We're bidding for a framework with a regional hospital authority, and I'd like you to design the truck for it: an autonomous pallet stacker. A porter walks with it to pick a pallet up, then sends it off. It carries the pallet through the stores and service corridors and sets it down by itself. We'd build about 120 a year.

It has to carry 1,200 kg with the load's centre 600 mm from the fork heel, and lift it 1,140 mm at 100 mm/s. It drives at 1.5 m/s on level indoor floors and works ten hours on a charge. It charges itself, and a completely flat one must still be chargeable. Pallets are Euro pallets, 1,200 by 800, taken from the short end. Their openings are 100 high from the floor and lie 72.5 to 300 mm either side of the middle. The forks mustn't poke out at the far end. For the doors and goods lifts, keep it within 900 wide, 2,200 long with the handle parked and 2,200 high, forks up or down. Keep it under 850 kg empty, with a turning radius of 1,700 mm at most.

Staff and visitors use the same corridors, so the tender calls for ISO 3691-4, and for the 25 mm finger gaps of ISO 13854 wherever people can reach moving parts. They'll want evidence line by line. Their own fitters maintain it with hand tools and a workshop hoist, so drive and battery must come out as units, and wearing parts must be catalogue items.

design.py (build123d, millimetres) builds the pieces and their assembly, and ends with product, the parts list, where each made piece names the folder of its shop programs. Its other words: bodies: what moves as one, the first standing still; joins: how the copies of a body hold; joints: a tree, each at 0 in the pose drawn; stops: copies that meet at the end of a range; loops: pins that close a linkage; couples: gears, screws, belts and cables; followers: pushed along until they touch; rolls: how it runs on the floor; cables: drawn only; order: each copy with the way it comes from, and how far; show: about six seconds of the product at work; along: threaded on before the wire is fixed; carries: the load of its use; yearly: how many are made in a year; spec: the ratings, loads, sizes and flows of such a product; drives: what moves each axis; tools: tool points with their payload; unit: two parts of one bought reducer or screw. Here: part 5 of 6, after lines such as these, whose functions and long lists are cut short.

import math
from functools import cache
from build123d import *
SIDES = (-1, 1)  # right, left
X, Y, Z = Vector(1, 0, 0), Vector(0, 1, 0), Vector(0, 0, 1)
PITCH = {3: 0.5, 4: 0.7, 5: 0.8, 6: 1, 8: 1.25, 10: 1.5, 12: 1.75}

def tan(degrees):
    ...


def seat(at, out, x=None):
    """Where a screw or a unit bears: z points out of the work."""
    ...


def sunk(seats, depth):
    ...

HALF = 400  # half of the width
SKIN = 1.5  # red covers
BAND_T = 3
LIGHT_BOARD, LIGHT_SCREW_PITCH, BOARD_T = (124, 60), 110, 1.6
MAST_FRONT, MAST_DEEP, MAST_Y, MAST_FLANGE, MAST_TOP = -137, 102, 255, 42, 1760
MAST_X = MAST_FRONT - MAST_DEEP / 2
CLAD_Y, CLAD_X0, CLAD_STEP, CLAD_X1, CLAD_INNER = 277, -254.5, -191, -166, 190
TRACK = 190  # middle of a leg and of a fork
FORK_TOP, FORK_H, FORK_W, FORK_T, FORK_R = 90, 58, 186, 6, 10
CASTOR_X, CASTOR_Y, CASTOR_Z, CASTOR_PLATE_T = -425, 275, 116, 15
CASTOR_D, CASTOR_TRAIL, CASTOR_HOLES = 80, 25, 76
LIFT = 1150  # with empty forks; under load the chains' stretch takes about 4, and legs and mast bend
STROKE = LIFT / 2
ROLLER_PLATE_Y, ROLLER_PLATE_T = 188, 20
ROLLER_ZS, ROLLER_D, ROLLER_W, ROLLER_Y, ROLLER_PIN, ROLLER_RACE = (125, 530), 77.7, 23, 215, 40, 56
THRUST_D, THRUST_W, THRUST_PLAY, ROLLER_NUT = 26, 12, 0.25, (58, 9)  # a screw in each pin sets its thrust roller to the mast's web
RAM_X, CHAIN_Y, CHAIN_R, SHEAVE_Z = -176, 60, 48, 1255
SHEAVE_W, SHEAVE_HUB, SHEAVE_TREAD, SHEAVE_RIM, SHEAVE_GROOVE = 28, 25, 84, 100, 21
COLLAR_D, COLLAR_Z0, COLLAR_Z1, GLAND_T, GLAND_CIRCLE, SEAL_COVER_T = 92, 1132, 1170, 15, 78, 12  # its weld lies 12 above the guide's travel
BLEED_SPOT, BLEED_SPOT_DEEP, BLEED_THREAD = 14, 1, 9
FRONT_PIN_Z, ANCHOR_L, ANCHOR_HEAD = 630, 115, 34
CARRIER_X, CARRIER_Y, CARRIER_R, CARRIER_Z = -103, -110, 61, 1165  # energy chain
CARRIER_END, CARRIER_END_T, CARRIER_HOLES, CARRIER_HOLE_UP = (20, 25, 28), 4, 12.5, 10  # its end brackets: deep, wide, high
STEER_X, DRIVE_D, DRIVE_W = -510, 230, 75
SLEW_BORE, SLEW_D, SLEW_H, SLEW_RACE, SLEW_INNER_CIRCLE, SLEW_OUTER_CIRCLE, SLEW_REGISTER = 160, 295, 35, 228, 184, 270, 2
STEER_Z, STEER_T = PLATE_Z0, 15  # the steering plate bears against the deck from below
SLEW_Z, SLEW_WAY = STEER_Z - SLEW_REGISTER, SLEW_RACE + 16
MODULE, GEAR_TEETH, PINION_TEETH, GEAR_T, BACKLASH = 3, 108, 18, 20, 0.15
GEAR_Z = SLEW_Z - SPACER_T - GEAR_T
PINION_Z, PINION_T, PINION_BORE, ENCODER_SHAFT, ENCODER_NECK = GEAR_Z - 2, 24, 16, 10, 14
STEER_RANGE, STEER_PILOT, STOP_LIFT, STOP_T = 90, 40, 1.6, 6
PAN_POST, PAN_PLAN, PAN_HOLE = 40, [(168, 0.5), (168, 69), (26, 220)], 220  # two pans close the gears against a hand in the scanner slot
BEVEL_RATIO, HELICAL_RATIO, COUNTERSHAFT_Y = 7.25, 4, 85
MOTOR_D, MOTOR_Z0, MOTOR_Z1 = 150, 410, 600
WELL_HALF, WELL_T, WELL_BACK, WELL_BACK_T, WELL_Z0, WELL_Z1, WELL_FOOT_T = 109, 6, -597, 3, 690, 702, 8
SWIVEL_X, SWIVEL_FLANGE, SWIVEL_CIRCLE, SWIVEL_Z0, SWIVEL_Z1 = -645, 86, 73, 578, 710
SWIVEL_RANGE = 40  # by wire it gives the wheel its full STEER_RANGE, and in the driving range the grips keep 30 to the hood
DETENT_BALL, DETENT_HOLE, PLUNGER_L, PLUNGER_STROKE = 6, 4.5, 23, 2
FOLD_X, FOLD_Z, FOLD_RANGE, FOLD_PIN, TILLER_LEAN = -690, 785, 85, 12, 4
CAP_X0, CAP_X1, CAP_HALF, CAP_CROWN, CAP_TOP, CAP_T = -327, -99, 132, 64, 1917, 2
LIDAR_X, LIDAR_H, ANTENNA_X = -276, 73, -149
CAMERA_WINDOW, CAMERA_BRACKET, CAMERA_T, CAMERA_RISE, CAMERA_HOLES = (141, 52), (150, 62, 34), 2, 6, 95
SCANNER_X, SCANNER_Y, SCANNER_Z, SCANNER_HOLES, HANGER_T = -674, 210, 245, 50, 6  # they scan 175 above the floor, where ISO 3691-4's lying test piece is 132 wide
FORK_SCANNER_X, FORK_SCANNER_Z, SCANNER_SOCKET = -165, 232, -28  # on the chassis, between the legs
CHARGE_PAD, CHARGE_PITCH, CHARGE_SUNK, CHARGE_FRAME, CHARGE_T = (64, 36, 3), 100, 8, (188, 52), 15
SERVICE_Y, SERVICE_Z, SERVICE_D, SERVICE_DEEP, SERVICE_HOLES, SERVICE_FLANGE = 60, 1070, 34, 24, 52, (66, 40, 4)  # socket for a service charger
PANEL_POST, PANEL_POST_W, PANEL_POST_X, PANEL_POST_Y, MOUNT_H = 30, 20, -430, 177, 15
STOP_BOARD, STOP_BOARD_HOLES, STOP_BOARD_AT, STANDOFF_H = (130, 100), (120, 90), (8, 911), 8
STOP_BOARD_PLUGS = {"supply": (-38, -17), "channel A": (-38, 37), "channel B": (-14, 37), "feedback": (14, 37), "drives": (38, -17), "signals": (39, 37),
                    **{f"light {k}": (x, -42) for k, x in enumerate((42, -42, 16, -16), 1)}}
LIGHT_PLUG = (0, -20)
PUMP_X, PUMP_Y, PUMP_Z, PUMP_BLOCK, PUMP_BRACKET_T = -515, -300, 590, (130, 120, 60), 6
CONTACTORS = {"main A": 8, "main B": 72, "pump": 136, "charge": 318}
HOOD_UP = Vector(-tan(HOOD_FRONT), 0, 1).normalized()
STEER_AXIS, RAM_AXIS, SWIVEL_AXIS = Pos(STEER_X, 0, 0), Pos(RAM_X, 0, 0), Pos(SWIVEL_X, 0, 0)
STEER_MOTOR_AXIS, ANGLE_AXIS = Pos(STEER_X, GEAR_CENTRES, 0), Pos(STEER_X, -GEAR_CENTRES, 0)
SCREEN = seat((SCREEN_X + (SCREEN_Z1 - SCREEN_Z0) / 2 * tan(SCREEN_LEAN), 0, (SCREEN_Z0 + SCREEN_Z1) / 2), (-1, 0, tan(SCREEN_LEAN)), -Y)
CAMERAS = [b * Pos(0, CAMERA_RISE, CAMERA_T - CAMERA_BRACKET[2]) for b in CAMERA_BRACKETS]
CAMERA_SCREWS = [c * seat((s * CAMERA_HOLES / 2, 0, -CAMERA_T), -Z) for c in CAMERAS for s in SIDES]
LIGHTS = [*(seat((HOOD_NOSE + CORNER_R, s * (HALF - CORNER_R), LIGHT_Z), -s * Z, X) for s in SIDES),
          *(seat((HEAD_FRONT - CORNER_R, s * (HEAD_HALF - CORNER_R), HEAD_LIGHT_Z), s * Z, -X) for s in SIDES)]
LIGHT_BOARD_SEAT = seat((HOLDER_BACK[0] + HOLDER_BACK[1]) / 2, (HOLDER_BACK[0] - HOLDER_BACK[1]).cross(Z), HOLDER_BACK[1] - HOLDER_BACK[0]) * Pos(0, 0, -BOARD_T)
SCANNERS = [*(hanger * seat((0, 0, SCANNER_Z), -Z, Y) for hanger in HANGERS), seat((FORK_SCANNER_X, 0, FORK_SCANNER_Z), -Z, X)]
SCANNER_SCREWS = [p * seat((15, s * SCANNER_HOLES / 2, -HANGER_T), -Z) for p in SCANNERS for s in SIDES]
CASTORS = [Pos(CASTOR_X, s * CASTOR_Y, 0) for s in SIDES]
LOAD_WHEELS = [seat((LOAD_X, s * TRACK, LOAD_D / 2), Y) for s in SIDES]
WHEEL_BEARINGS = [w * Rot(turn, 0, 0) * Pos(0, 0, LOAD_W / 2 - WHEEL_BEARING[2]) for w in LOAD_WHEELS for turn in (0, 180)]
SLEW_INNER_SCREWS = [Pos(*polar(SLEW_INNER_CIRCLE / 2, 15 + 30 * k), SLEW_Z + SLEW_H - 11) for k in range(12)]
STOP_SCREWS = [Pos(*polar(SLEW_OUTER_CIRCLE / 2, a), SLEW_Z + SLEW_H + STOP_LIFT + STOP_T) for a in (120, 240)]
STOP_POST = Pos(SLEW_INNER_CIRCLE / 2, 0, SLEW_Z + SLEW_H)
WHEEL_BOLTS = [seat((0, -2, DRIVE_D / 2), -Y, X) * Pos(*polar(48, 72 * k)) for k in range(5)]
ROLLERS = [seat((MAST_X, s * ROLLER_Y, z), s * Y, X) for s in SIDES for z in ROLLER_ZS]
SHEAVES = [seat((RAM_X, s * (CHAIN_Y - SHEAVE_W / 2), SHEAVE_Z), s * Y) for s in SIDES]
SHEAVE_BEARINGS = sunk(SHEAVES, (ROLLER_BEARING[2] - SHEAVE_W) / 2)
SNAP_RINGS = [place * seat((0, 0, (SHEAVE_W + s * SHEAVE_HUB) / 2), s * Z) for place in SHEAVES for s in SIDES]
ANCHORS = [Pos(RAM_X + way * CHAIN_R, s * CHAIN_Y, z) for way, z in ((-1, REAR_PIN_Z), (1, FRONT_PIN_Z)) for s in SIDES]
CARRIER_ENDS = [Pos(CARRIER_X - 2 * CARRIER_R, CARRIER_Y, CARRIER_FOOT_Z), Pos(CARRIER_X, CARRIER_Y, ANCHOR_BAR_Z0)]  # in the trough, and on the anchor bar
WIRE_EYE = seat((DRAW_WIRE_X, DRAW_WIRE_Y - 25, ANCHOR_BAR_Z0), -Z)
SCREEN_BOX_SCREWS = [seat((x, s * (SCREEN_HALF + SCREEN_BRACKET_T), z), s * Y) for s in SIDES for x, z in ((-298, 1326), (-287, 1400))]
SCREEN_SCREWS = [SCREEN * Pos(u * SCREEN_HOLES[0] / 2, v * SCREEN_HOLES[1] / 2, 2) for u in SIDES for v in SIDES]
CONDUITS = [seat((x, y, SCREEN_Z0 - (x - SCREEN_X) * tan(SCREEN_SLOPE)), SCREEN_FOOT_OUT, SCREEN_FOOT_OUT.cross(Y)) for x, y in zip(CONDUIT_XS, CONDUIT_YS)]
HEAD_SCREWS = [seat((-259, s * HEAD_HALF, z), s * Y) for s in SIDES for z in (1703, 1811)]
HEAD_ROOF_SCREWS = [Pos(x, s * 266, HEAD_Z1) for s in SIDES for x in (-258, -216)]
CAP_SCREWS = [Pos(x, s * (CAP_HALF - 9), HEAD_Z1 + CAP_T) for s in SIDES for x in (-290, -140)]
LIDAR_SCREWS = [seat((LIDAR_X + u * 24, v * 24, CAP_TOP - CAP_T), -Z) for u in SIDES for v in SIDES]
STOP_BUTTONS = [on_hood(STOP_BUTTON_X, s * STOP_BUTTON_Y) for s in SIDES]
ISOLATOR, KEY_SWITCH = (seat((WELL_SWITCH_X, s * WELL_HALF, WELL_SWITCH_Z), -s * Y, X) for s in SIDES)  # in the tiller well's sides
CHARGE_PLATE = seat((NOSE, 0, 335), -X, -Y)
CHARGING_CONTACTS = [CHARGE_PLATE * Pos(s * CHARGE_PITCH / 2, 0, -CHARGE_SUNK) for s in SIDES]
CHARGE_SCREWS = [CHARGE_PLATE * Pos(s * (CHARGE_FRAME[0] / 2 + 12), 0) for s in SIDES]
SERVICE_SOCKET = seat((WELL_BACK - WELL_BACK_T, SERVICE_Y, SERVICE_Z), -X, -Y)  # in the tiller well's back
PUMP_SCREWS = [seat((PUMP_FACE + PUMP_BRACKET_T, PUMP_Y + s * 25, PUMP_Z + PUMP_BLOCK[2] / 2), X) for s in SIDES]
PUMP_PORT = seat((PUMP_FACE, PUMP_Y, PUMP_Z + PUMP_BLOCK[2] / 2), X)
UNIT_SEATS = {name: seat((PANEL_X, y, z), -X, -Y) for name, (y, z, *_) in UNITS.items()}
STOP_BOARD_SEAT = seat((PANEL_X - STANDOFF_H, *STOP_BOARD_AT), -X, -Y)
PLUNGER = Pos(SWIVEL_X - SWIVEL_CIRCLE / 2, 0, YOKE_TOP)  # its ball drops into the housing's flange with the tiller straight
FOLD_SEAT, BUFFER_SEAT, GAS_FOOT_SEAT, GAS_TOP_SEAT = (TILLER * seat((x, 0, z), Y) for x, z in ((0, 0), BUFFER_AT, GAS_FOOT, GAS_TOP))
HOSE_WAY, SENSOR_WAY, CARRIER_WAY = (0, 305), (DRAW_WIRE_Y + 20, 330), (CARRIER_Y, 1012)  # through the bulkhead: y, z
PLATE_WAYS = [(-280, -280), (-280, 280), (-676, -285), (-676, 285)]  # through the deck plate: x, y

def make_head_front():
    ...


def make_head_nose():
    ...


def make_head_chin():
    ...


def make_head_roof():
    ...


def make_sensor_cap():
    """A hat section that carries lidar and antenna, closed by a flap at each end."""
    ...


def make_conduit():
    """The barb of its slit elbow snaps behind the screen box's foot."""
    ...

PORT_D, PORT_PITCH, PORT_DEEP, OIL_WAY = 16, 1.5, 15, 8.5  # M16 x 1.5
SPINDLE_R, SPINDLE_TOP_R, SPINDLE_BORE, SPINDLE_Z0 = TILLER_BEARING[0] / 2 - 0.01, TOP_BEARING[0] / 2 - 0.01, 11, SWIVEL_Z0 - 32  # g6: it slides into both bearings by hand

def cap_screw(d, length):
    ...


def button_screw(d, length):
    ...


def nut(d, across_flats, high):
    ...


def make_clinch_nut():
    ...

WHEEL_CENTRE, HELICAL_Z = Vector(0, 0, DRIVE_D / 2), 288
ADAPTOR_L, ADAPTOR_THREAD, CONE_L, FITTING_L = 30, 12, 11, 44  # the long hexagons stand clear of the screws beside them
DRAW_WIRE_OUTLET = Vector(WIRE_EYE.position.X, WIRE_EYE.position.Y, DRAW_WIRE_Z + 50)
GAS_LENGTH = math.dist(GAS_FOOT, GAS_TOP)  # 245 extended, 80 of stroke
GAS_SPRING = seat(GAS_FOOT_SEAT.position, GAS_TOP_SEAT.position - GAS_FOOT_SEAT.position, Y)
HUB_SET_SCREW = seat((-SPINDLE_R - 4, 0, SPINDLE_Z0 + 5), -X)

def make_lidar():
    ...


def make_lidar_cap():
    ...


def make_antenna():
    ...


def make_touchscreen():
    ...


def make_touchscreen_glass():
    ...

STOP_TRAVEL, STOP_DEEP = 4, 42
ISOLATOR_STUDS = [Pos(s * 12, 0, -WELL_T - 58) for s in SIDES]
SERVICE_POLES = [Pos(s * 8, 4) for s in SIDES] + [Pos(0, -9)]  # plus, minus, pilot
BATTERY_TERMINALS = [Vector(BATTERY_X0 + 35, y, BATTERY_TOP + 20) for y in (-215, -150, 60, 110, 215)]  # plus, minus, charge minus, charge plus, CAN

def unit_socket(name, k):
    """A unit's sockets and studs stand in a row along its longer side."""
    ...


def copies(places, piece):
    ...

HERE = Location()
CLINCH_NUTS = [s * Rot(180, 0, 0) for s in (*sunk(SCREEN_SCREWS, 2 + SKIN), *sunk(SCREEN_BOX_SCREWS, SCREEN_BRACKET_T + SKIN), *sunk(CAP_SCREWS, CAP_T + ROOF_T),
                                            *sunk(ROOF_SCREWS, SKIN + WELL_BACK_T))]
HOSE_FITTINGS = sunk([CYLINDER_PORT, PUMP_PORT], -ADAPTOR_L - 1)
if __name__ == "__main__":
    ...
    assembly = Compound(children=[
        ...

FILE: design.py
        *copies(CONDUITS, make_conduit()),  # Conduit
        SCREEN * make_touchscreen(),  # Touchscreen-1
        SCREEN * make_touchscreen_glass(),  # Touchscreen glass-1
        *copies(CLINCH_NUTS, make_clinch_nut()),  # Clinch nut
        *copies(SCREEN_SCREWS + SCREEN_BOX_SCREWS + CAP_SCREWS, button_screw(5, 10)),  # Screen screw

        HERE * make_head_front(),  # Head front-1
        HERE * make_head_nose(),  # Head nose-1
        HERE * make_head_chin(),  # Head chin-1
        HERE * make_head_roof(),  # Head roof-1
        *copies(HEAD_SCREWS + HEAD_ROOF_SCREWS, button_screw(6, 10)),  # Head screw
        HERE * make_sensor_cap(),  # Sensor cap-1
        Pos(LIDAR_X, 0, CAP_TOP) * make_lidar(),  # Lidar-1
        Pos(LIDAR_X, 0, CAP_TOP) * make_lidar_cap(),  # Lidar cap-1
        *copies(LIDAR_SCREWS, cap_screw(4, 8)),  # Lidar screw
        Pos(ANTENNA_X, 0, CAP_TOP) * make_antenna(),  # Antenna-1
        Pos(ANTENNA_X, 0, CAP_TOP - CAP_T - 8) * nut(16, 24, 8),  # Antenna nut-1
    ])


# The lists of the product
RED, BLACK, GREY = "#c41e28 paint", "#24292b paint", "#343b40 paint"
S355, S235, DC01 = "structural steel S355", "mild steel S235", "steel DC01"


def named(name, *numbers):
    return [f"{name}-{k}" for k in numbers or (1,)]


def every(name, count, first=1):
    return named(name, *range(first, count + 1))


def ones(*names):
    return [f"{name}-1" for name in names]


def made(material, finish, *names):
    return {name: {"folder": name.lower().replace(" ", "_"), "material": material, "finish": finish} for name in names}


def standard(size, *names, finish="zinc steel"):
    return {name: {"bought": size, "finish": finish} for name in names}


def unit(sold_as, *parts, **more):
    """Parts as (name, material, finish, grams, threads...)."""
    return {name: {"bought": sold_as, "material": material, "finish": finish, "grams": grams, **({"threads": sum(threads, [])} if threads else {}), **more} for name, material, finish, grams, *threads in parts}


def threads(seats, d, depth, male=False, pitch=None):
    return [{"male": male, "d": d, "pitch": pitch or PITCH[d], "from": s.position, "to": (s * Pos(0, 0, -depth)).position} for s in seats]


def put(what, way=Z, travel=100):
    return {"put": [what] if isinstance(what, str) else what, "from": way, "travel": travel}


def fit(name, seats, travel=30, first=1, also=None):
    """Copies that go in along their seats' axes; also names the other part of the same unit."""
    ways = {}
    for k, place in enumerate(seats, first):
        ways.setdefault((tuple(round(v, 5) for v in Plane(place).z_dir), also and k), []).extend(f"{n}-{k}" for n in (name, also) if n)
    return [put(names, way, travel) for (way, _), names in ways.items()]


def pair(name, first=1, travel=100):
    """A right and a left copy, each from its own side."""
    return [put(f"{name}-{first + k}", s * Y, travel) for k, s in enumerate(SIDES)]


def group(name, *steps):
    return {"group": name, "steps": [s for step in steps for s in (step if isinstance(step, list) else [step])]}


def joined(kind, host, *guests):
    return [[guest, host, kind] for g in guests for guest in (g if isinstance(g, list) else [g])]


def each_to_each(kind, first, second, count):
    return [[f"{first}-{k}", f"{second}-{k}", kind] for k in range(1, count + 1)]


def hinge(name, on, at, axis, **more):
    return {"name": name, "type": "hinge", "on": on, "moves": name, "at": at, "axis": axis, **more}


def slide(name, on, moves, at, axis, span, **more):
    return {"name": name, "type": "slide", "on": on, "moves": moves, "at": at, "axis": axis, "range": span, **more}


def cable(d, *points, finish="black rubber", bend=3.3):
    """Straight runs between corners, bent at bend diameters. A body's name holds for the points that follow it."""
    body, way = "frame", []
    for p in points:
        if isinstance(p, str):
            body = p
        else:
            way.append((body, p.position if isinstance(p, Location) else Vector(p)))
    runs = [(b[1] - a[1]).normalized() for a, b in zip(way, way[1:])]
    through = [[*way[0], runs[0]]]
    for (body, at), before, after in zip(way[1:], runs, runs[1:]):
        reach = bend * d * tan(before.get_angle(after) / 2)
        through += [[body, at - before * reach, before], [body, at + after * reach, after]] if reach > 0.1 else [[body, at, after]]
    return {"d": d, "finish": finish, "through": [*through, [*way[-1], runs[-1]]]}


POWER_LAYER, SIGNAL_LAYER, TRUNK_Z = -574, -556, 1035  # cables cross in front of the electronics plate, and reach it past its sides


def out_of(place, length):
    return [place.position, (place * Pos(0, 0, length)).position]


def socket(name, k, layer=SIGNAL_LAYER):
    """From the cables' layer into a unit's socket, or into a plug of the stop board."""
    at = (STOP_BOARD_SEAT * Pos(*STOP_BOARD_PLUGS[k], BOARD_T) if name == "board" else UNIT_SEATS[name] * unit_socket(name, k)).position
    return [Vector(layer, at.Y, at.Z), at]


def link(d, a, b, layer=SIGNAL_LAYER, **more):
    return cable(d, *socket(*a, layer)[::-1], *socket(*b, layer), **more)


def from_head(side, x, z):
    """Down behind the mast cladding, and on to the electronics."""
    y = side * (MAST_Y + CLAD_Y - SKIN) / 2
    return [(x, y, z), (x, y, TRUNK_Z), (SIGNAL_LAYER, y, TRUNK_Z)]


def from_slot(side, dx, dy, z):
    """Up through the deck plate, inward past the oil tank, and past the tiller well."""
    x, y, inner = PLATE_WAYS[3][0] + dx, side * (PLATE_WAYS[3][1] + dy), side * (160 + dy)
    return [(x, y, z), (x, y, 440), (x + 10, inner, 530), (SIGNAL_LAYER - 20, inner, 700)]


def down_the_spindle(dx, y):
    """Through the tiller's hollow spindle, and out beside its tower."""
    x, out = SWIVEL_X + dx, SPINDLE_Z0 - 40
    return ["tiller swivel", (x, y, 755), (x, y, 680), "frame", (x, y, out), (-606, 150 + 3 * y, out), (SIGNAL_LAYER, 130 + 3 * y, 700)]


def under_the_battery(dx, dy, z):
    """Up through the deck plate on the left, and forward under the runners."""
    x, y = PLATE_WAYS[1][0] + dx, PLATE_WAYS[1][1] + dy
    return [(x, y, z), (x, y, 422), (-440, y, 422), (-470, y - 15, 620), (SIGNAL_LAYER, y - 30, 690)]


def slack_loop(x):
    """Hangs beside the traction motor, and gives what the steering's half turn takes."""
    return [(x, -100, 680), (x, -100, 520), (x, -170, 520), (x, -170, 620)]


def looped(d, finish, start, end, z, bodies):
    """A chain between its two anchors, over the crosshead."""
    top = Vector((start.X + end.X) / 2, start.Y, z + (end.X - start.X) / 2)
    return {"d": d, "finish": finish, "through": [[bodies[0], start, Z], ["ram", (start.X, start.Y, z), Z], ["ram", top, X], ["ram", (end.X, end.Y, z), -Z], [bodies[1], end, -Z]]}

def along_the_carrier(d, finish):
    """From one end bracket of the energy chain to the other."""
    return looped(d, finish, *(end.position + Z * CARRIER_END[2] for end in CARRIER_ENDS), CARRIER_Z, ("frame", "carriage"))


def to_carriage(d, start, end):
    """From the electronics through the bulkhead and the energy chain."""
    back, y, z = CARRIER_ENDS[0].position.X, *CARRIER_WAY
    runs = (cable(d, *start, (SIGNAL_LAYER, y, 1100), (-340, y, 1100), (-300, y, z), (back, y, z), CARRIER_ENDS[0]), along_the_carrier(d, "black rubber"),
            cable(d, "carriage", CARRIER_ENDS[1], (CARRIER_X, y, 500), *end))
    return {**runs[0], "through": [point for run in runs for point in run["through"]]}


def camera_plug(k, length=22):
    return out_of(CAMERAS[k] * seat((0, 0, -6), -Z), length)


def light_plug(k):
    return out_of(LIGHTS[k] * LIGHT_BOARD_SEAT * seat((*LIGHT_PLUG, 0), -Z), 30)


def scanner_plug(k, length):
    return out_of(SCANNERS[k] * seat((SCANNER_SOCKET, 0, -8), -Z), length)


def from_charging_contact(k):
    side, lug = -SIDES[k], CHARGING_CONTACTS[k] * Pos(0, 0, -16)
    x, z = lug.position.X, lug.position.Z
    rise = from_slot(side, 4, -10, z)[:3]
    return [lug, (x, side * 80, z), (rise[0][0], side * 112, z), *rise]


def from_service_socket(k, length):
    return out_of(SERVICE_SOCKET * SERVICE_POLES[k] * seat((0, 0, -SERVICE_DEEP), -Z), length)


def raised(point, z):
    return [point, Vector(point[0], point[1], z) if isinstance(point, tuple) else Vector(point.X, point.Y, z)]


def switch_plug(place):
    return out_of(place * seat((0, 0, -STOP_DEEP), -Z), 30)


RED_LEAD, ORANGE_LEAD = "red rubber", "orange rubber"
DRIVE_UNIT = "drive unit: helical and bevel gearbox 29:1, AC motor 24 V 1.5 kW 6 N m with two-channel safety encoder, spring-applied brake 16 N m"
TILLER_HEAD = "tiller head with loop grips, butterflies, belly switch, horn, lift and mode keys, CAN"
SIDE_NAMES = ("right", "left")
ADAPTOR_THREADS = threads([HERE], PORT_D, ADAPTOR_THREAD, True, PORT_PITCH) + threads([Pos(0, 0, ADAPTOR_L + CONE_L)], PORT_D, CONE_L, True, PORT_PITCH)
DRIVE_UNIT_PARTS = ones("Drive gearbox", "Drive hub", "Countershaft", "Traction motor stator", "Traction motor rotor", "Traction brake", "Traction encoder")
TILLER_HEAD_PARTS = [*ones("Tiller head", "Grip right", "Grip left", "Belly pad", "Belly pad rim", "Horn key right", "Horn key left", "Lift key right", "Lift key left", "Mode key"), *every("Butterfly", 2)]
UNIT_COPIES = [*ones("Traction controller", "Steering controller", "Main fuse", "Branch fuses", "Converter", "Safety controller", "Computer", "Ethernet switch"), *every("Contactor", len(CONTACTORS))]


def light_steps(k):
    board = LIGHTS[k - 1] * LIGHT_BOARD_SEAT * Rot(180, 0, 0)
    return group(f"light {k}", put(f"Light holder-{k}"), put(f"Light lens-{k}", -light_way(k), 40),
                 fit("Light board", [board], first=k), fit("Light board screw", [board] * 2, first=2 * k - 1))


def lifted(height):
    """The lift with what rolls along: the upper rollers on the channels' front flanges, the lower ones on the back flanges."""
    top = max(place.position.Z for place in ROLLERS)
    rollers = {f"roller {k}": round(math.degrees(2 * height / ROLLER_D)) * (1 if place.position.Z > top - 1 else -1) for k, place in enumerate(ROLLERS, 1)}
    return {"lift": height, **rollers, **{f"sheave {side}": -round(math.degrees(height / SHEAVE_TREAD)) for side in SIDE_NAMES}}


def light_way(k):
    return (Plane(LIGHTS[k - 1]).x_dir + Plane(LIGHTS[k - 1]).y_dir).normalized()


def camera_steps(first, last):
    return [*fit("Depth camera", CAMERAS[first - 1:last], 60, first, "Camera window"), *fit("Camera screw", CAMERA_SCREWS[2 * first - 2:2 * last], 15, 2 * first - 1)]


def sheave_steps(k):
    """A bearing is pressed into its sheave between two snap rings, and slides onto its journal."""
    place, first = [SHEAVE_BEARINGS[k - 1]], 2 * k - 1
    return [group(f"sheave {k}", put(f"Sheave-{k}"), fit("Roller bearing outer ring", place, 40, k, "Roller bearing inner ring"), fit("Snap ring", SNAP_RINGS[first - 1:first + 1], 15, first)),
            put(f"@sheave {k}", Plane(place[0]).z_dir, 50), *fit("Journal circlip", place, 20, k)]


def scanner_steps(k, holder):
    return group(f"scanner {k}", put(holder), put([f"Safety scanner-{k}", f"Scanner window-{k}"], -Z), fit("Scanner screw", SCANNER_SCREWS[2 * k - 2:2 * k], 20, 2 * k - 1))


def load_wheel_steps(k):
    a, b = 2 * k - 1, 2 * k
    return [group(f"load wheel {k}", put([f"Load wheel hub-{k}", f"Load wheel tyre-{k}"]), fit("Wheel bearing outer ring", [WHEEL_BEARINGS[a - 1]], 30, a, "Wheel bearing inner ring"),
                  put(f"Wheel spacer-{k}", -Y, 80), fit("Wheel bearing outer ring", [WHEEL_BEARINGS[b - 1]], 30, b, "Wheel bearing inner ring")),
            put(f"@load wheel {k}"), put(named("Wheel shim", a, b)), put(f"Load axle-{k}", SIDES[k - 1] * Y, 140)]


product = {
    "name": "Autonomous pallet stacker",
    "yearly": 120,
    "pieces": {
        **made(S355, BLACK, "Bulkhead", "Mast channel", "Leg bar", "Leg core", "Deck plate", "Castor plate", "Top tie", "Screen bar", "Cylinder shelf", "Shelf gusset", "Cylinder stay",
               "Carriage plate", "Root plate", "Root gusset", "Root rib", "Carriage post", "Roller plate", "Anchor bar", "Cylinder base", "Cylinder tube", "Cylinder collar"),
        **made(S355, GREY, "Fork", "Fork taper", "Fork stiffener"),
        **made(S235, GREY, "Heel bar"),
        **made("cast steel", GREY, "Fork nose"),
        **made(S235, BLACK, "Web right", "Web left", "Corner post right", "Corner post left", "Corner back", "Head cheek right", "Head cheek left", "Cover lug", "Screw tab", "Well side", "Well foot", "Well back",
               "Well shelf", "Battery rail", "Battery runner", "Panel post", "Bumper skirt", "Bumper deck", "Bumper rim", "Bumper bracket", "Band", "Band stay", "Chain trough", "Chain keeper", "Scanner hanger", "Scanner bracket", "Pump bracket",
               "Swivel stop", "Yoke base", "Yoke cheek", "Fold stop", "Tiller arm", "Tiller hub", "Gas spring lug"),
        "Hood tab": {"folder": "screw_tab", "material": S235, "finish": RED},
        **made(S355, "zinc steel", "Steering plate", "Seal cover"),
        **made(S235, "zinc steel", "Gear spacer", "Steering stop", "Wheel spacer", "Eye spacer"),
        **made(DC01, BLACK, "Camera bracket", "Light holder", "Gear pan", "Carriage cover", "Carriage lid", "Carriage wing right", "Carriage wing left"),
        **made(DC01, "blackened steel", "Bumper shim"),
        **made(DC01, GREY, "Screen box", "Screen back", "Screen bracket"),
        **made(DC01, RED, "Main cover", "Side strip right", "Side strip left", "Strip pocket", "Hood skirt right", "Hood skirt left", "Hood roof", "Mast cladding", "Head front", "Head nose", "Head chin", "Head roof", "Sensor cap"),
        **made(S355, "steel", "Piston"),
        **made("alloy steel 42CrMo4", "steel", "Tiller spindle"),
        **made("alloy steel 42CrMo4", "blackened steel", "Fold pin"),
        **made("steel C45", "blackened steel", "Sheave", "Crosshead", "Ring gear", "Steering pinion", "Load axle", "Swivel housing", "Buffer pin", "Yoke pin", "Lug pin"),
        **made("hardened shaft steel", "chrome", "Piston rod"),
        **made("cast iron", "cast iron", "Piston guide", "Gland"),
        **made("aluminium 6061-T6", "aluminium", "Electronics plate"),
        **made("acetal (POM)", "white plastic", "Encoder pinion"),
        **made("acrylic", "white plastic", "Light lens"),
        **made("PC", "clear", "Mast guard"),
        **made("FR4", "green", "Stop board"),
        **made("FR4", "black", "Light board"),

        **standard("ISO7380 M6x10", "Panel screw", "Head screw", "Carriage screw", "Pan screw", finish="blackened steel"),
        **standard("ISO7380 M6x12", "Cover screw", "Mount screw", "Band screw", finish="blackened steel"),
        **standard("ISO7380 M6x16", "Guard screw"),
        **standard("ISO7380 M5x10", "Screen screw", "Roof screw"),
        **standard("ISO7380 M5x12", "Charging screw"),
        **standard("ISO4762 M3x6", "Board screw"),
        **standard("ISO4762 M4x8", "Camera screw", "Lidar screw", "Socket screw"),
        **standard("ISO4762 M4x30", "Tiller encoder screw"),
        **standard("ISO4762 M4x10", "Tiller head screw", "Encoder screw", "Energy chain screw"),
        **standard("ISO4762 M5x10", "Unit screw"),
        **standard("ISO4762 M5x12", "Pinion screw", "Sensor screw", "Scanner screw"),
        **standard("ISO4762 M5x20", "Steering motor screw", "Swivel screw"),
        **standard("ISO4762 M6x12", "Keeper screw"),
        **standard("ISO4762 M6x16", "Bracket screw"),
        **standard("ISO4762 M6x20", "Screen bracket screw"),
        **standard("ISO4762 M6x25", "Plate screw"),
        **standard("ISO4762 M6x40", "Gland screw"),
        **standard("ISO4762 M8x20", "Castor screw", "Stop screw", "Pump screw", "Battery screw", "Well screw"),
        **standard("ISO4762 M8x30", "Cylinder screw"),
        **standard("ISO4762 M10x16", "Stop post"),
        **standard("ISO4762 M10x30", "Module screw"),
        **standard("ISO4762 M10x35", "Outer ring screw"),
        **standard("ISO4762 M10x80", "Inner ring screw"),
        **standard("ISO4762 M12x30", "Lift stop screw", "Piston screw"),
        **standard("ISO4762 M12x35", "Crosshead screw"),
        **standard("ISO4017 M12x25", "Bumper bolt", finish="blackened steel"),
        **standard("ISO4017 M12x25", "Wheel bolt"),
        **standard("ISO4026 M8x16", "Axle set screw"),
        **standard("ISO4026 M6x16", "Jack screw"),
        **standard("ISO4026 M3x4", "Hub set screw"),
        **standard("TAPPING 2.9x9.5", "Light board screw"),
        **standard("ISO4032 M12", "Anchor nut"),
        **standard("ISO4035 M12", "Anchor lock nut"),
        **standard("ISO4035 M12x1", "Switch nut"),
        **standard("ISO4035 M16x1.5", "Antenna nut"),
        **standard("ISO7089 M12", "Bumper washer", finish="blackened steel"),
        **standard("ISO7089 M8", "Stop washer"),
        **standard("ISO7089 M6", "Guard washer"),
        **standard("CLINCH M5", "Clinch nut"),
        **standard("BEARING 6204", "Wheel bearing outer ring", "Wheel bearing inner ring", finish="ground steel"),
        **standard("BEARING 6004", "Tiller bearing outer ring", "Tiller bearing inner ring", finish="ground steel"),
        **standard("BEARING 6005", "Top bearing outer ring", "Top bearing inner ring", finish="ground steel"),
        **standard("ORING 55x3", "Gland O-ring", finish="black rubber"),
        **unit("sheave bearing NNF 5006, two rows of cylindrical rollers, 30 x 55 x 34, sealed on both sides and greased, static 56 kN",
               ("Roller bearing outer ring", "bearing steel", "ground steel", 230), ("Roller bearing inner ring", "bearing steel", "ground steel", 120)),
        **unit("combined mast bearing 77.7 with a screw-adjustable thrust roller and a threaded pin M40 x 1.5, sealed and greased for life, static 56 kN radial and 18 kN axial",
               ("Roller stub", "steel", "steel", 850, threads([Pos(0, 0, ROLLER_PLATE_Y - ROLLER_Y + 3)], ROLLER_PIN, ROLLER_NUT[1] + 6, True, 1.5)), ("Mast roller", "bearing steel", "ground steel", 400)),
        **unit("self-locking slotted nut KM8, M40 x 1.5", ("Roller nut", "steel", "zinc steel", 85, threads([Pos(0, 0, ROLLER_NUT[1])], ROLLER_PIN, ROLLER_NUT[1], pitch=1.5))),
        **unit("snap ring WRE55 for a sheave bearing", ("Snap ring", "spring steel", "blackened spring steel", 5.6), flexible=True),
        **unit("shaft circlip DIN 471 30 x 1.5, groove 28.6 x 1.6", ("Journal circlip", "spring steel", "blackened spring steel", 3.31), flexible=True),
        **unit("shaft circlip DIN 471 20 x 1.2, groove 19 x 1.3", ("Spindle circlip", "spring steel", "blackened spring steel", 1.31), flexible=True),
        **unit("shaft circlip DIN 471 16 x 1, groove 15.2 x 1.1", ("Buffer pin circlip", "spring steel", "blackened spring steel", 0.7), flexible=True),
        **unit("shaft circlip DIN 471 12 x 1, groove 11.5 x 1.1", ("Fold pin circlip", "spring steel", "blackened spring steel", 0.5), flexible=True),
        **unit("shaft circlip DIN 471 8 x 0.8, groove 7.6 x 0.9", ("Pin circlip", "spring steel", "blackened spring steel", 0.235), flexible=True),
        **unit("shim washer DIN 988 20 x 28 x 1.8", ("Wheel shim", "steel", "steel", 4)),
        **unit("large washer 5.5 x 25 x 1.5", ("Pinion washer", "steel", "zinc steel", 5)),
        **unit("large washer 4.3 x 15 x 1", ("Encoder washer", "steel", "zinc steel", 1.3)),
        **unit("parallel key DIN 6885 A 5 x 5 x 20", ("Pinion key", "steel C45", "steel", 4)),
        **unit("parallel key DIN 6885 A 3 x 3 x 16", ("Encoder key", "steel C45", "steel", 1.1)),
        **unit("hardened dowel pin 8 m6 x 24, steel, ISO 8734", ("Module dowel", "steel", "ground steel", 9.3)),
        **unit("flanged composite bush 12 x 14 x 12", ("Fold bush", "steel", "bronze", 4.5)),
        **unit("rubber sleeve 16 x 30 x 52, 90 Shore A", ("Tiller buffer", "rubber", "black rubber", 31)),
        **unit("spring-loaded ball plunger M10 x 23, ball 6, stroke 2, 40 to 70 N, with thread lock", ("Plunger", "steel", "blackened steel", 8, threads([HERE], 10, PLUNGER_L, True)), ("Plunger ball", "bearing steel", "ground steel", 0.9)),
        **unit("hydraulic rod seal 50 x 60 x 7, polyurethane u-cup, 400 bar", ("Rod seal", "polyurethane 93 shore a", "blue", 5.81)),
        **unit("press-in rod wiper 50 x 60 x 7/10, polyurethane in a steel case", ("Wiper", "polyurethane 93 shore a", "blue", 9)),
        **unit("bleed screw M6 x 9, solid, with a sealing face under its hexagon, 400 bar", ("Bleed valve", "steel", "zinc steel", 5.9, threads([HERE], 6, BLEED_THREAD, True))),
        **unit("bonded seal M6, 6.7 x 11 x 1, nitrile, 400 bar", ("Bleed seal ring", "steel", "zinc steel", 0.32), ("Bleed seal lip", "rubber NBR", "black rubber", 0.023)),
        **unit("end bracket for an energy chain 25 x 19, with strain relief", ("Energy chain end", "PA6", "black plastic", 5.5)),
        **unit("spacer sleeve 6.4 x 12 x 10", ("Screen sleeve", "steel", "zinc steel", 6.3)),
        **unit("rubber grommet, hole 20, wall 4, bore 16", ("Arm grommet", "rubber EPDM", "black rubber", 1.5)),
        **unit("corrugated conduit 16 x 12 with a push-in elbow for an 18 hole", ("Conduit", "PA6", "black plastic", 11), flexible=True),
        **unit("push-in cable bush 40 x 44 x 16", ("Cable bush", "TPE", "black plastic", 6)),
        **unit("push-in cable bush 9 x 11 x 8", ("Spindle bush", "TPE", "black plastic", 0.6)),
        **unit("rubber buffer 20 x 15, M6 stud and M6 hole", ("Rubber mount", "rubber NR", "black rubber", 16, threads([HERE], 6, 10, True), threads([Pos(0, 0, MOUNT_H)], 6, 8))),
        **unit("hexagon standoff M3 x 8, male and female", ("Board standoff", "brass", "brass", 1.5, threads([HERE], 3, 5, True), threads([Pos(0, 0, STANDOFF_H)], 3, 6))),
        **unit("hexagon standoff M6 x 40, male and female", ("Pan standoff", "steel", "zinc steel", 27, threads([HERE], 6, 10, True), threads([Pos(0, 0, PAN_POST)], 6, 12))),
        **unit("panel nut M22 x 1.5", ("Panel nut", "PA6", "black plastic", 3, threads([Pos(0, 0, 6)], 22, 6, pitch=1.5))),
        **unit("polyurethane load wheel 85 x 76 on a steel core, 800 kg", ("Load wheel tyre", "polyurethane", "#c2a783 plastic", 190), ("Load wheel hub", "steel", "steel", 1250)),
        **unit("sprung swivel castor, top plate 100 x 100, 80 x 40 polyurethane, 350 kg", ("Castor top", "steel", "zinc steel", 750), ("Castor fork", "steel", "zinc steel", 640), ("Castor wheel", "polyurethane on iron", "#c2a783 plastic", 650)),
        **unit("polyurethane drive wheel 230 x 75, five holes, 1000 kg", ("Drive wheel rim", "cast iron", "black paint", 4700), ("Drive wheel tyre", "polyurethane", "#c2a783 plastic", 1200)),
        **unit("sealed crossed roller slewing bearing 160 x 295 x 35, static 173 kN, ordered with three tapped holes for the steering stop", ("Slewing bearing outer ring", "bearing steel", "ground steel", 6500, threads(sunk(STOP_SCREWS, STOP_LIFT + STOP_T), 8, 16)),
               ("Slewing bearing inner ring", "bearing steel", "ground steel", 4900, threads([STOP_POST], 10, 19))),
        **unit(DRIVE_UNIT, ("Drive gearbox", "cast iron", "#4c565e paint", 21000, threads(sunk(SLEW_INNER_SCREWS, SLEW_INNER_SCREWS[0].position.Z - GEAR_Z), 10, 20)),
               ("Drive hub", "steel", "steel", 3600, threads(sunk(WHEEL_BOLTS, 12), 12, 14)), ("Countershaft", "steel", "ground steel", 2900), ("Traction motor stator", "aluminium", "aluminium", 10500),
               ("Traction motor rotor", "steel", "steel", 6000), ("Traction brake", "steel", "zinc steel", 2900), ("Traction encoder", "PA6", "black plastic", 120)),
        **unit("planetary gear motor 50:1, brushless servo 24 V 250 W with encoder, 36 N m, 60 rpm", ("Steering motor", "aluminium", "black paint", 2900),
               ("Steering shaft", "steel", "ground steel", 250, threads([seat((0, 0, PINION_Z + 0.5), -Z)], 5, 12.5))),
        **unit("absolute multiturn encoder 58 mm with a keyed shaft, CANopen Safety, 24 V 1 W", ("Angle encoder", "aluminium", "aluminium", 380), ("Angle encoder shaft", "stainless steel", "steel", 75, threads([seat((0, 0, PINION_Z), -Z)], 4, 10))),
        **unit("absolute hollow-shaft encoder 60 mm, bore 20, 24 V 1 W", ("Tiller encoder", "aluminium", "aluminium", 110), ("Tiller encoder hub", "stainless steel", "steel", 45, threads(sunk([HUB_SET_SCREW], 1), 3, 3))),
        **unit("hydraulic power pack, motor 24 V 2.2 kW, gear pump 6 l/min, relief valve 180 bar, check and lowering valves, pressure sensor, 3 l tank",
               ("Pump and valve block", "aluminium", "aluminium", 4200, threads(sunk(PUMP_SCREWS, PUMP_BRACKET_T), 8, 18), threads([PUMP_PORT], PORT_D, PORT_DEEP, pitch=PORT_PITCH)),
               ("Pump motor", "steel", "black paint", 10200), ("Oil tank", "HDPE", "#e8e2cf plastic", 3300)),
        **unit("hydraulic hose end with a swivel nut M16 x 1.5 and a 24 degree cone, 250 bar", ("Hose fitting", "steel", "zinc steel", 70, threads([Pos(0, 0, CONE_L - 1)], PORT_D, CONE_L - 1, pitch=PORT_PITCH))),
        **unit("long hydraulic adaptor M16 x 1.5 with its sealing ring, to a 24 degree cone, 250 bar", ("Hose adaptor", "steel", "zinc steel", 115, ADAPTOR_THREADS)),
        **unit("hose burst valve M16 x 1.5 with its sealing ring, to a 24 degree cone, shuts at 20 l/min, 350 bar", ("Hose burst valve", "steel", "zinc steel", 120, ADAPTOR_THREADS)),
        **unit("leaf chain anchor M12 for LH0844, with pin", ("Chain anchor", "alloy steel 42CrMo4", "zinc steel", 150, threads([Pos(0, 0, -ANCHOR_HEAD - 4)], 12, ANCHOR_L - ANCHOR_HEAD - 4, True))),
        **unit("draw-wire encoder 1.5 m, CANopen Safety, 24 V 1 W", ("Height encoder", "aluminium", "aluminium", 750)),
        **unit("eye bolt M5", ("Wire eye", "steel", "zinc steel", 5, threads([HERE], 5, 10, True))),
        **unit("inductive proximity switch M12 x 1, 4 mm, 24 V", ("Proximity switch", "brass", "nickel", 25, threads([HERE], 12, 38, True, 1))),
        **unit("gas spring with eyes 8/18, stroke 80, length 245, 400 N", ("Gas spring tube", S235, "black paint", 100), ("Gas spring rod", "steel C35", "chrome", 60)),
        **unit(TILLER_HEAD, ("Tiller head", "PA6-GF30", "#3c4045 plastic", 950), ("Grip right", "PA6-GF30", "#17181b plastic", 210), ("Grip left", "PA6-GF30", "#17181b plastic", 210),
               ("Belly pad", "TPE", "#b3243a plastic", 45), ("Belly pad rim", "PA6", "#c9cacd plastic", 30), ("Butterfly", "PA6", "#c9cacd plastic", 30), ("Horn key right", "PA6", "#e2a410 plastic", 10),
               ("Horn key left", "PA6", "#e2a410 plastic", 10), ("Lift key right", "PA6", "#a9abb0 plastic", 8), ("Lift key left", "PA6", "#a9abb0 plastic", 8),
               ("Mode key", "PA6", "#a9abb0 plastic", 2)),
        **unit("lithium iron phosphate battery 24 V 180 Ah with BMS protection, thermistors and fused charge input", ("Battery", "steel", "#39424a paint", 62000)),
        **unit("AC traction controller 24 V 250 A with precharge, STO input, and brake, valve and contactor outputs", ("Traction controller", "aluminium", "#2a2d33 plastic", 1900)),
        **unit("steering controller 24 V 40 A with precharge and STO input", ("Steering controller", "aluminium", "#2a2d33 plastic", 650)),
        **unit("contactor 24 V, 200 A continuous and 450 A for a minute, with a mirror contact, coil 8 W with suppressor", ("Contactor", "PA6", "black plastic", 480)),
        **unit("fuse holder with 200 A fuse and 15 A control fuse", ("Main fuse", "PA6", "#7a1f1f plastic", 160)),
        **unit("fuse holder with a 125 A and a 50 A fuse", ("Branch fuses", "PA6", "#7a1f1f plastic", 150)),
        **unit("battery isolator 24 V 250 A with a removable key, for a 22 mm hole", ("Battery isolator", "PA6", "#c41e28 plastic", 190, threads([Pos(0, 0, 8)], 22, 8 + WELL_T, True, 1.5))),
        **unit("DC converter 24 V to 24 V stabilised, 240 W", ("Converter", "aluminium", "aluminium", 450)),
        **unit("safety controller 24 V 6 W, two channels, with contactor monitoring, encoder inputs and CANopen Safety", ("Safety controller", "PC", "#e8c21a plastic", 480)),
        **unit("embedded AI computer in a finned case, 24 V 50 W", ("Computer", "aluminium", "#1d1f22 paint", 1700)),
        **unit("Ethernet switch, six ports, 24 V 5 W", ("Ethernet switch", "aluminium", "#35508a paint", 300)),
        **unit("disc horn 24 V 30 W", ("Horn", "steel", "black paint", 300)),
        **unit("recessed charging contacts, two poles, 24 V 100 A", ("Charging block", "PA6", "black plastic", 130, threads([CHARGE_PLATE.inverse() * s for s in sunk(CHARGE_SCREWS, BAND_T)], 5, CHARGE_T - BAND_T)),
               ("Charging contact", "copper", "copper", 70)),
        **unit("panel socket for a service charger, two touch-proof poles 24 V 100 A and a pilot contact", ("Service socket", "PA6", "black plastic", 70)),
        **unit("safety laser scanner 270 degrees, 24 V 6 W", ("Safety scanner", "aluminium", "#e8c21a paint", 620, threads([seat((15, s * SCANNER_HOLES / 2, 0), -Z) for s in SIDES], 5, 10)), ("Scanner window", "PC", "#101114 plastic", 130)),
        **unit("stereo depth camera 124 x 29 x 26, USB 5 V 3 W", ("Depth camera", "aluminium", "aluminium", 100, threads([seat((s * CAMERA_HOLES / 2, 0, 0), -Z) for s in SIDES], 4, 8)), ("Camera window", "glass", "#08090b plastic", 12)),
        **unit("angled push-on USB plug", ("Camera plug", "PVC", "black plastic", 8)),
        **unit("3D lidar 85 x 73, 24 V 16 W", ("Lidar", "aluminium", "#0c0c0e plastic", 330, threads([Pos(-LIDAR_X, 0, CAP_T - CAP_TOP) * s for s in LIDAR_SCREWS], 4, 9)), ("Lidar cap", "aluminium", "aluminium", 120)),
        **unit("puck antenna for Wi-Fi and mobile radio, M16 stud", ("Antenna", "ASA", "#202328 plastic", 190, threads([HERE], 16, 16, True, 1.5))),
        **unit("touchscreen 10.1 inch, 24 V 12 W", ("Touchscreen", "aluminium", "black paint", 1200), ("Touchscreen glass", "glass", "#0b0f16 plastic", 80)),
        **unit("emergency stop button with a slim conical head 30 x 15, for a 22 mm hole, two NC contacts", ("Emergency stop body", "PA6", "#e8c21a plastic", 35, threads([HERE], 22, 14, True, 1.5)), ("Emergency stop head", "PA6", "#d01f3c plastic", 8)),
        **unit("key switch 22 mm, 24 V 10 A", ("Key switch", "zinc", "chrome", 60, threads([HERE], 22, 14, True, 1.5))),
    },
    "bodies": {
        "frame": ["Bulkhead-1"],
        "steering": [*ones("Slewing bearing inner ring", "Gear spacer", "Ring gear", "Drive gearbox", "Traction motor stator", "Traction brake", "Traction encoder", "Stop post"), *every("Inner ring screw", 12)],
        "traction": [*ones("Drive hub", "Drive wheel rim", "Drive wheel tyre"), *every("Wheel bolt", 5)],
        "countershaft": ["Countershaft-1"],
        "traction rotor": ["Traction motor rotor-1"],
        "steering pinion": ones("Steering shaft", "Pinion key", "Steering pinion", "Pinion washer", "Pinion screw"),
        "encoder pinion": ones("Angle encoder shaft", "Encoder key", "Encoder pinion", "Encoder washer", "Encoder screw"),
        **{f"load wheel {side}": [f"Load wheel tyre-{k}", f"Load wheel hub-{k}", *named("Wheel bearing outer ring", 2 * k - 1, 2 * k)] for k, side in enumerate(SIDE_NAMES, 1)},
        **{f"castor {side}": [f"Castor fork-{k}"] for k, side in enumerate(SIDE_NAMES, 1)},
        **{f"castor wheel {side}": [f"Castor wheel-{k}"] for k, side in enumerate(SIDE_NAMES, 1)},
        "carriage": [*ones("Carriage plate", "Anchor bar", "Heel bar", "Carriage cover", "Carriage lid", "Carriage wing right", "Carriage wing left", "Wire eye"), "Energy chain end-2", *named("Energy chain screw", 3, 4),
                     *(c for name in ("Root plate", "Root gusset", "Root rib", "Carriage post", "Roller plate", "Fork", "Fork taper", "Fork nose") for c in every(name, 2)),
                     *(c for name in ("Fork stiffener", "Roller stub", "Roller nut") for c in every(name, 4)),
                     *every("Carriage screw", 6), *named("Chain anchor", 3, 4), *named("Anchor nut", 3, 4), *named("Anchor lock nut", 3, 4, 7, 8),
                     "Camera bracket-5", "Depth camera-5", "Camera window-5", *named("Camera screw", 9, 10)],
        **{f"roller {k}": [f"Mast roller-{k}"] for k in range(1, 5)},
        "ram": [*ones("Piston", "Piston guide", "Piston screw", "Piston rod", "Crosshead", "Crosshead screw", "Chain keeper"), *every("Keeper screw", 2), *every("Roller bearing inner ring", 2), *every("Journal circlip", 2)],
        **{f"sheave {side}": [f"Sheave-{k}", f"Roller bearing outer ring-{k}", *named("Snap ring", 2 * k - 1, 2 * k)] for k, side in enumerate(SIDE_NAMES, 1)},
        "tiller swivel": [*ones("Tiller spindle", "Spindle circlip", "Tiller encoder hub", "Hub set screw", "Spindle bush", "Yoke base", "Fold pin", "Fold pin circlip", "Tiller buffer"),
                          *ones("Buffer pin", "Buffer pin circlip", "Yoke pin", "Pin circlip", "Plunger", "Fold stop", "Tiller bearing inner ring", "Top bearing inner ring"),
                          *named("Proximity switch", 2, 3), *named("Switch nut", 2, 3), *(c for name in ("Yoke cheek", "Eye spacer") for c in every(name, 2))],
        "detent": ["Plunger ball-1"],
        "tiller fold": [*ones("Tiller arm", "Tiller hub", "Arm grommet", "Lug pin"), "Pin circlip-2", *TILLER_HEAD_PARTS, *(c for name in ("Gas spring lug", "Fold bush", "Tiller head screw") for c in every(name, 2))],
        "gas spring rod": ["Gas spring rod-1"],
        "gas spring tube": ["Gas spring tube-1"],
        **{f"stop button {side}": [f"Emergency stop head-{k}"] for k, side in enumerate(SIDE_NAMES, 1)},
    },
    "joins": [
        # MAG fillet welds on the plate work, TIG on the covers
        *joined("weld", "Bulkhead-1", every("Leg core", 2), every("Leg bar", 4), every("Mast channel", 2), every("Castor plate", 2), ones("Web right", "Web left", "Deck plate", "Cylinder shelf", "Cylinder stay"), every("Shelf gusset", 2)),
        *(j for k, side in enumerate(SIDE_NAMES, 1) for j in (
            *joined("weld", f"Leg core-{k}", named("Leg bar", 2 * k - 1, 2 * k)),
            *joined("weld", f"Mast channel-{k}", f"Leg bar-{3 * k - 2}", "Top tie-1", "Screen bar-1", f"Corner back-{k}", "Deck plate-1", named("Cover lug", 2 * k - 1, 2 * k)),
            *joined("weld", f"Web {side}-1", f"Castor plate-{k}", "Deck plate-1"),
            *joined("weld", f"Corner back-{k}", f"Corner post {side}-1"),
            *joined("weld", "Top tie-1", f"Head cheek {side}-1"),
            *joined("weld", f"Well side-{k}", f"Well foot-{k}", "Well back-1", "Well shelf-1"),
            *joined("weld", "Cylinder shelf-1", f"Shelf gusset-{k}"),
            *joined("weld", f"Fork-{k}", "Carriage plate-1", "Heel bar-1", f"Root gusset-{k}", f"Root rib-{k}", named("Fork stiffener", 2 * k - 1, 2 * k)),
            *joined("weld", f"Fork taper-{k}", f"Fork-{k}", f"Fork nose-{k}"),  # butt welds, right through and all round
            *joined("weld", "Carriage plate-1", f"Root plate-{k}", f"Root gusset-{k}", f"Root rib-{k}", f"Carriage post-{k}", f"Roller plate-{k}", named("Fork stiffener", 2 * k - 1, 2 * k)),
            *joined("weld", f"Roller plate-{k}", f"Root plate-{k}", "Anchor bar-1"),
            *joined("weld", f"Battery rail-{k}", every("Battery runner", 2)),
            *joined("weld", f"Side strip {side}-1", f"Strip pocket-{k}"),
            *joined("weld", "Hood roof-1", f"Hood skirt {side}-1"),
            *joined("weld", "Carriage cover-1", f"Carriage wing {side}-1"),
            *joined("glue", f"Hood skirt {side}-1", f"Light holder-{k}"),
            *joined("press", f"Load wheel hub-{k}", named("Wheel bearing outer ring", 2 * k - 1, 2 * k)),
            *joined("press", f"Sheave-{k}", f"Roller bearing outer ring-{k}"))),
        *joined("weld", "Deck plate-1", every("Screw tab", 2), every("Battery rail", 2), every("Panel post", 2), every("Band stay", 2)),
        *joined("weld", "Chain trough-1", "Bulkhead-1", "Screen bar-1", "Top tie-1"),
        *joined("weld", "Bumper skirt-1", "Bumper deck-1", "Bumper rim-1"),
        *joined("weld", "Bumper deck-1", every("Bumper bracket", 2)),
        *joined("weld", "Band-1", every("Screw tab", 6, 3), every("Camera bracket", 3)),
        *joined("weld", "Carriage plate-1", "Anchor bar-1", "Heel bar-1"),
        *joined("weld", "Carriage cover-1", "Carriage lid-1", "Camera bracket-5"),
        *joined("weld", "Cylinder tube-1", "Cylinder base-1", "Cylinder collar-1"),
        *joined("weld", "Main cover-1", every("Hood tab", 2)),
        *joined("weld", "Head nose-1", "Head chin-1", "Head roof-1"),
        *joined("weld", "Head chin-1", "Camera bracket-4"),
        *joined("weld", "Screen box-1", "Screen back-1"),
        *joined("weld", "Well shelf-1", every("Swivel stop", 2)),
        *joined("weld", "Yoke base-1", "Tiller spindle-1", every("Yoke cheek", 2)),
        *joined("weld", "Fold stop-1", every("Yoke cheek", 2)),
        *joined("weld", "Tiller arm-1", "Tiller hub-1", every("Gas spring lug", 2)),
        *joined("press", "Screen box-1", every("Clinch nut", 8)),
        *joined("snap", "Screen box-1", every("Conduit", 2)),
        *joined("press", "Head roof-1", every("Clinch nut", 12, 9)),
        *joined("press", "Well back-1", every("Clinch nut", 14, 13)),
        *joined("press", "Depth camera-3", "Camera plug-1"),
        *joined("press", "Steering plate-1", every("Module dowel", 2)),
        *joined("press", "Seal cover-1", "Wiper-1"),
        *joined("press", "Bulkhead-1", every("Cable bush", 3)),
        *joined("press", "Deck plate-1", every("Cable bush", 7, 4)),
        *joined("press", "Swivel housing-1", ones("Tiller bearing outer ring", "Top bearing outer ring")),
        *joined("press", "Tiller spindle-1", "Spindle bush-1"),
        *joined("press", "Tiller hub-1", every("Fold bush", 2)),
        *each_to_each("glue", "Light holder", "Light lens", 4),
        *joined("glue", "Head front-1", named("Light holder", 3, 4)),
    ],
    "joints": [
        hinge("steering", "frame", STEER_AXIS.position + Z * (SLEW_Z + SLEW_H / 2), Z, range=[-STEER_RANGE, STEER_RANGE]),
        hinge("traction", "steering", STEER_AXIS.position + WHEEL_CENTRE, Y),
        hinge("countershaft", "steering", (STEER_X, COUNTERSHAFT_Y, HELICAL_Z), Z),
        hinge("traction rotor", "steering", (STEER_X, 0, MOTOR_Z0), Z),
        hinge("steering pinion", "frame", STEER_MOTOR_AXIS.position + Z * STEER_Z, Z),
        hinge("encoder pinion", "frame", ANGLE_AXIS.position + Z * STEER_Z, Z),
        slide("lift", "frame", "carriage", (MAST_X, 0, sum(ROLLER_ZS) / 2), Z, [0, LIFT]),
        slide("ram", "frame", "ram", (RAM_X, 0, COLLAR_Z1), Z, [0, STROKE]),
        *(hinge(f"roller {k}", "carriage", place.position, Y) for k, place in enumerate(ROLLERS, 1)),
        *(hinge(f"sheave {side}", "ram", place.position, Y) for side, place in zip(SIDE_NAMES, SHEAVES)),
        *(hinge(f"load wheel {side}", "frame", place.position, Y) for side, place in zip(SIDE_NAMES, LOAD_WHEELS)),
        *(hinge(f"castor {side}", "frame", place.position + Z * (CASTOR_Z - 20), Z) for side, place in zip(SIDE_NAMES, CASTORS)),
        *(hinge(f"castor wheel {side}", f"castor {side}", place.position + Vector(-CASTOR_TRAIL, 0, CASTOR_D / 2), Y) for side, place in zip(SIDE_NAMES, CASTORS)),
        hinge("tiller swivel", "frame", (SWIVEL_X, 0, WELL_Z0), Z, range=[-SWIVEL_RANGE, SWIVEL_RANGE], holds_by=["Plunger ball-1", "Swivel housing-1"]),
        slide("detent", "tiller swivel", "detent", PLUNGER.position - Z * PLUNGER_L, Z, [0, PLUNGER_STROKE]),
        hinge("tiller fold", "tiller swivel", FOLD_SEAT.position, -Y, range=[0, FOLD_RANGE], holds_by="hand"),  # let go, the gas spring raises it and holds it up with 10 N m
        hinge("gas spring rod", "tiller swivel", GAS_FOOT_SEAT.position, -Y),
        slide("gas spring", "gas spring rod", "gas spring tube", GAS_TOP_SEAT.position, Plane(GAS_SPRING).z_dir, [165 - GAS_LENGTH, 245 - GAS_LENGTH]),
        *(slide(f"stop button {side}", "frame", f"stop button {side}", place.position, -HOOD_UP, [0, STOP_TRAVEL], holds_by=[f"Emergency stop body-{k}", f"Emergency stop head-{k}"])
          for k, (side, place) in enumerate(zip(SIDE_NAMES, STOP_BUTTONS), 1)),
    ],
    "stops": [
        {"joint": "lift", "at": 0, "between": ["Piston-1", "Cylinder base-1"]},
        {"joint": "lift", "at": LIFT, "between": ["Piston guide-1", "Gland-1"]},
        {"joint": "tiller fold", "at": 0, "between": ["Tiller arm-1", "Tiller buffer-1"]},
        {"joint": "tiller fold", "at": FOLD_RANGE, "between": ["Tiller arm-1", "Fold stop-1"]},
        *({"joint": "tiller swivel", "at": -s * SWIVEL_RANGE, "between": ["Yoke base-1", f"Swivel stop-{k}"]} for k, s in enumerate(SIDES, 1)),
    ],
    "followers": [{"joint": "detent", "between": ["Plunger ball-1", "Swivel housing-1"], "toward": -1}],
    "loops": [{"between": ["gas spring tube", "tiller fold"], "at": GAS_TOP_SEAT.position, "axis": Y}],
    "couples": [
        {"follows": "steering pinion", "drive": "steering", "ratio": -GEAR_TEETH / PINION_TEETH, "between": ["Steering pinion-1", "Ring gear-1"]},
        {"follows": "encoder pinion", "drive": "steering", "ratio": -GEAR_TEETH / PINION_TEETH, "between": ["Encoder pinion-1", "Ring gear-1"]},
        {"follows": "countershaft", "drive": "traction", "ratio": BEVEL_RATIO, "between": ["Countershaft-1", "Drive hub-1"], "unit": True},
        {"follows": "traction rotor", "drive": "countershaft", "ratio": -HELICAL_RATIO, "between": ["Traction motor rotor-1", "Countershaft-1"], "unit": True},
        {"follows": "ram", "drive": "lift", "ratio": STROKE / LIFT, "cable": True},  # it is the ram that drives the carriage, through the chains
    ],
    "rolls": {"along": X, "driven_by": "traction",
              "wheels": [["traction", "Drive wheel tyre-1"], *([f"{name.lower()} {side}", f"{name}{part}-{k}"] for name, part in (("Load wheel", " tyre"), ("Castor wheel", "")) for k, side in enumerate(SIDE_NAMES, 1))]},
    "drives": [
        {"joint": "traction", "by": ["Traction motor stator-1", "Traction motor rotor-1"], "rated": 160, "peak": 400, "speed": 747, "brake": True},  # 6 N m x 29 x 0.92 up to 1 m/s, then 1.5 kW up to 1.5 m/s
        {"joint": "steering", "by": ["Steering motor-1", "Steering shaft-1"], "rated": 150, "peak": 300, "speed": 60},  # 60 rpm through 108:18
        {"joint": "lift", "by": ["Cylinder tube-1", "Piston rod-1"], "rated": 16000, "peak": 16700, "speed": 100, "brake": True},  # 180 bar and 6 l/min on a 50 plunger, halved by the chains, less 5% of friction; the pump's non-return valve is the brake
    ],
    "tools": [{"on": "Fork-1", "at": (600, -TRACK + FORK_W / 2, FORK_TOP), "payload_kg": 1200}],  # the load lies on both forks
    "carries": [{"on": every("Fork", 2), "newtons": 11770}],
    "spec": {
        "grams": 760000,
        "size": [None, 2 * HALF, CAP_TOP + LIDAR_H], "volts": 24, "watts": 400, "run_hours": 10,
        "loads": [{"in": "Cylinder tube-1", "bar": 180}],
    },

    # Rails: battery 24 V -> isolator -> 200 A fuse -> main contactors A and B in series -> traction controller (80 A, 250 A peak), and through the branch fuses
    # pump contactor (120 A, 125 A fuse) and steering drive (40 A, 50 A fuse). While the pump runs, traction is held to creep speed and 80 A.
    # Control 24 V (15 A fuse) -> key switch -> key inputs of both drives, which precharge their capacitors from it, and converter (24 V, 10 A) -> computer,
    # Ethernet switch, lidar, touchscreen, safety controller, stop board (5 A). Cameras: 5 V from the computer's USB.
    # Charge: recessed nose contacts -> charge contactor -> the battery's own fused input, 90 A. The safety controller closes it only at standstill in the dock.
    # A flat or switched-off truck: service socket -> the same input, past contactor, isolator and key. The charger's voltage wakes the BMS; the socket's pilot bars driving.
    # Traction motor: U, V, W of the traction controller, 25 mm2; its brake and its encoder: a lead each to the controller's motor plug.
    # Steering motor and its encoder: steering drive. Tiller head, tiller encoder, battery: CAN.
    # Pump motor: pump contactor, whose coil, like the lowering valve's, is an output of the traction controller.
    # The pack's pressure sensor shares the valve's lead: under 6 bar, half of what the empty carriage gives, the chains are going slack and the valve shuts.
    # Safety controller: both stop buttons, three scanners, top, park and drive switches, horn, the traction encoder's second lead, and angle and height
    # encoders on CANopen Safety. It picks the scanners' fields by speed, steering angle and height, and drives by tiller only while the drive switch is covered.
    # Forks first, it allows 0.3 m/s while the carriage or its load stands in the fork scanner's plane, below TRAVEL_LIFT.
    # Each of its channels has its own leads to one main contactor and one relay of the stop board, and reads their mirror contacts before every start.
    # A scanner's stop sets both drives' STO inputs and drops the relays, which feed the brake, valve and pump outputs; a stop button also opens both
    # main contactors, which close again only when the drives report that they are charged.
    # Lidar and touchscreen: Ethernet switch. Five cameras and the antenna: computer.
    # Four lights, 75 mA each: a plug and a transistor each on the stop board, switched by four outputs of the safety controller. They are dark when parked and steady
    # by tiller; all flash for 2 s before an automatic start, the leading pair while it travels, one side in a turn, and all in double flashes at a fault or a stop.
    # A signal or control cable holds all its cores, supply and return included. Straight plugs and cable ties aren't drawn
    "cables": [
        *(looped(12, "blackened steel", rear.position, front.position, SHEAVE_Z, ("frame", "carriage")) for rear, front in zip(ANCHORS[:2], ANCHORS[2:])),  # leaf chains LH0844, 44 kN each, drawn as round cables
        along_the_carrier(19, "black plastic"),
        cable(1, DRAW_WIRE_OUTLET, "carriage", WIRE_EYE * Pos(0, 0, 14), finish="steel"),
        cable(14, HOSE_FITTINGS[1] * Pos(0, 0, FITTING_L), (-308, PUMP_Y, PUMP_PORT.position.Z), (*PLATE_WAYS[0], 490), (*PLATE_WAYS[0], HOSE_WAY[1]), (-308, *HOSE_WAY),
              (RAM_X, *HOSE_WAY), HOSE_FITTINGS[0] * Pos(0, 0, FITTING_L), bend=4),  # pressure hose

        cable(11, *raised(BATTERY_TERMINALS[0], 1010), (-440, -262, 1010), (-643, -262, 1010), *out_of(ISOLATOR * ISOLATOR_STUDS[0] * Rot(180, 0, 0), 89)[::-1], finish=RED_LEAD),
        cable(11, *out_of(ISOLATOR * ISOLATOR_STUDS[1] * Rot(180, 0, 0), 85), (POWER_LAYER - 10, -258, 855), *socket("fuse", 2, POWER_LAYER), finish=RED_LEAD),
        cable(11, *raised(BATTERY_TERMINALS[1], 1098), (POWER_LAYER, -150, 1098), *socket("traction", 1, POWER_LAYER)),
        link(11, ("fuse", 0), ("main A", 2), POWER_LAYER, finish=RED_LEAD),
        link(11, ("main A", 0), ("main B", 2), POWER_LAYER, finish=RED_LEAD),
        link(11, ("main B", 0), ("traction", 0), POWER_LAYER, finish=RED_LEAD),
        link(11, ("main B", 0), ("branch", 1), POWER_LAYER, finish=RED_LEAD),
        link(10, ("branch", 0), ("pump", 2), POWER_LAYER, finish=RED_LEAD),
        link(7, ("branch", 2), ("steering", 3), POWER_LAYER, finish=RED_LEAD),
        link(7, ("traction", 1), ("steering", 3), POWER_LAYER),
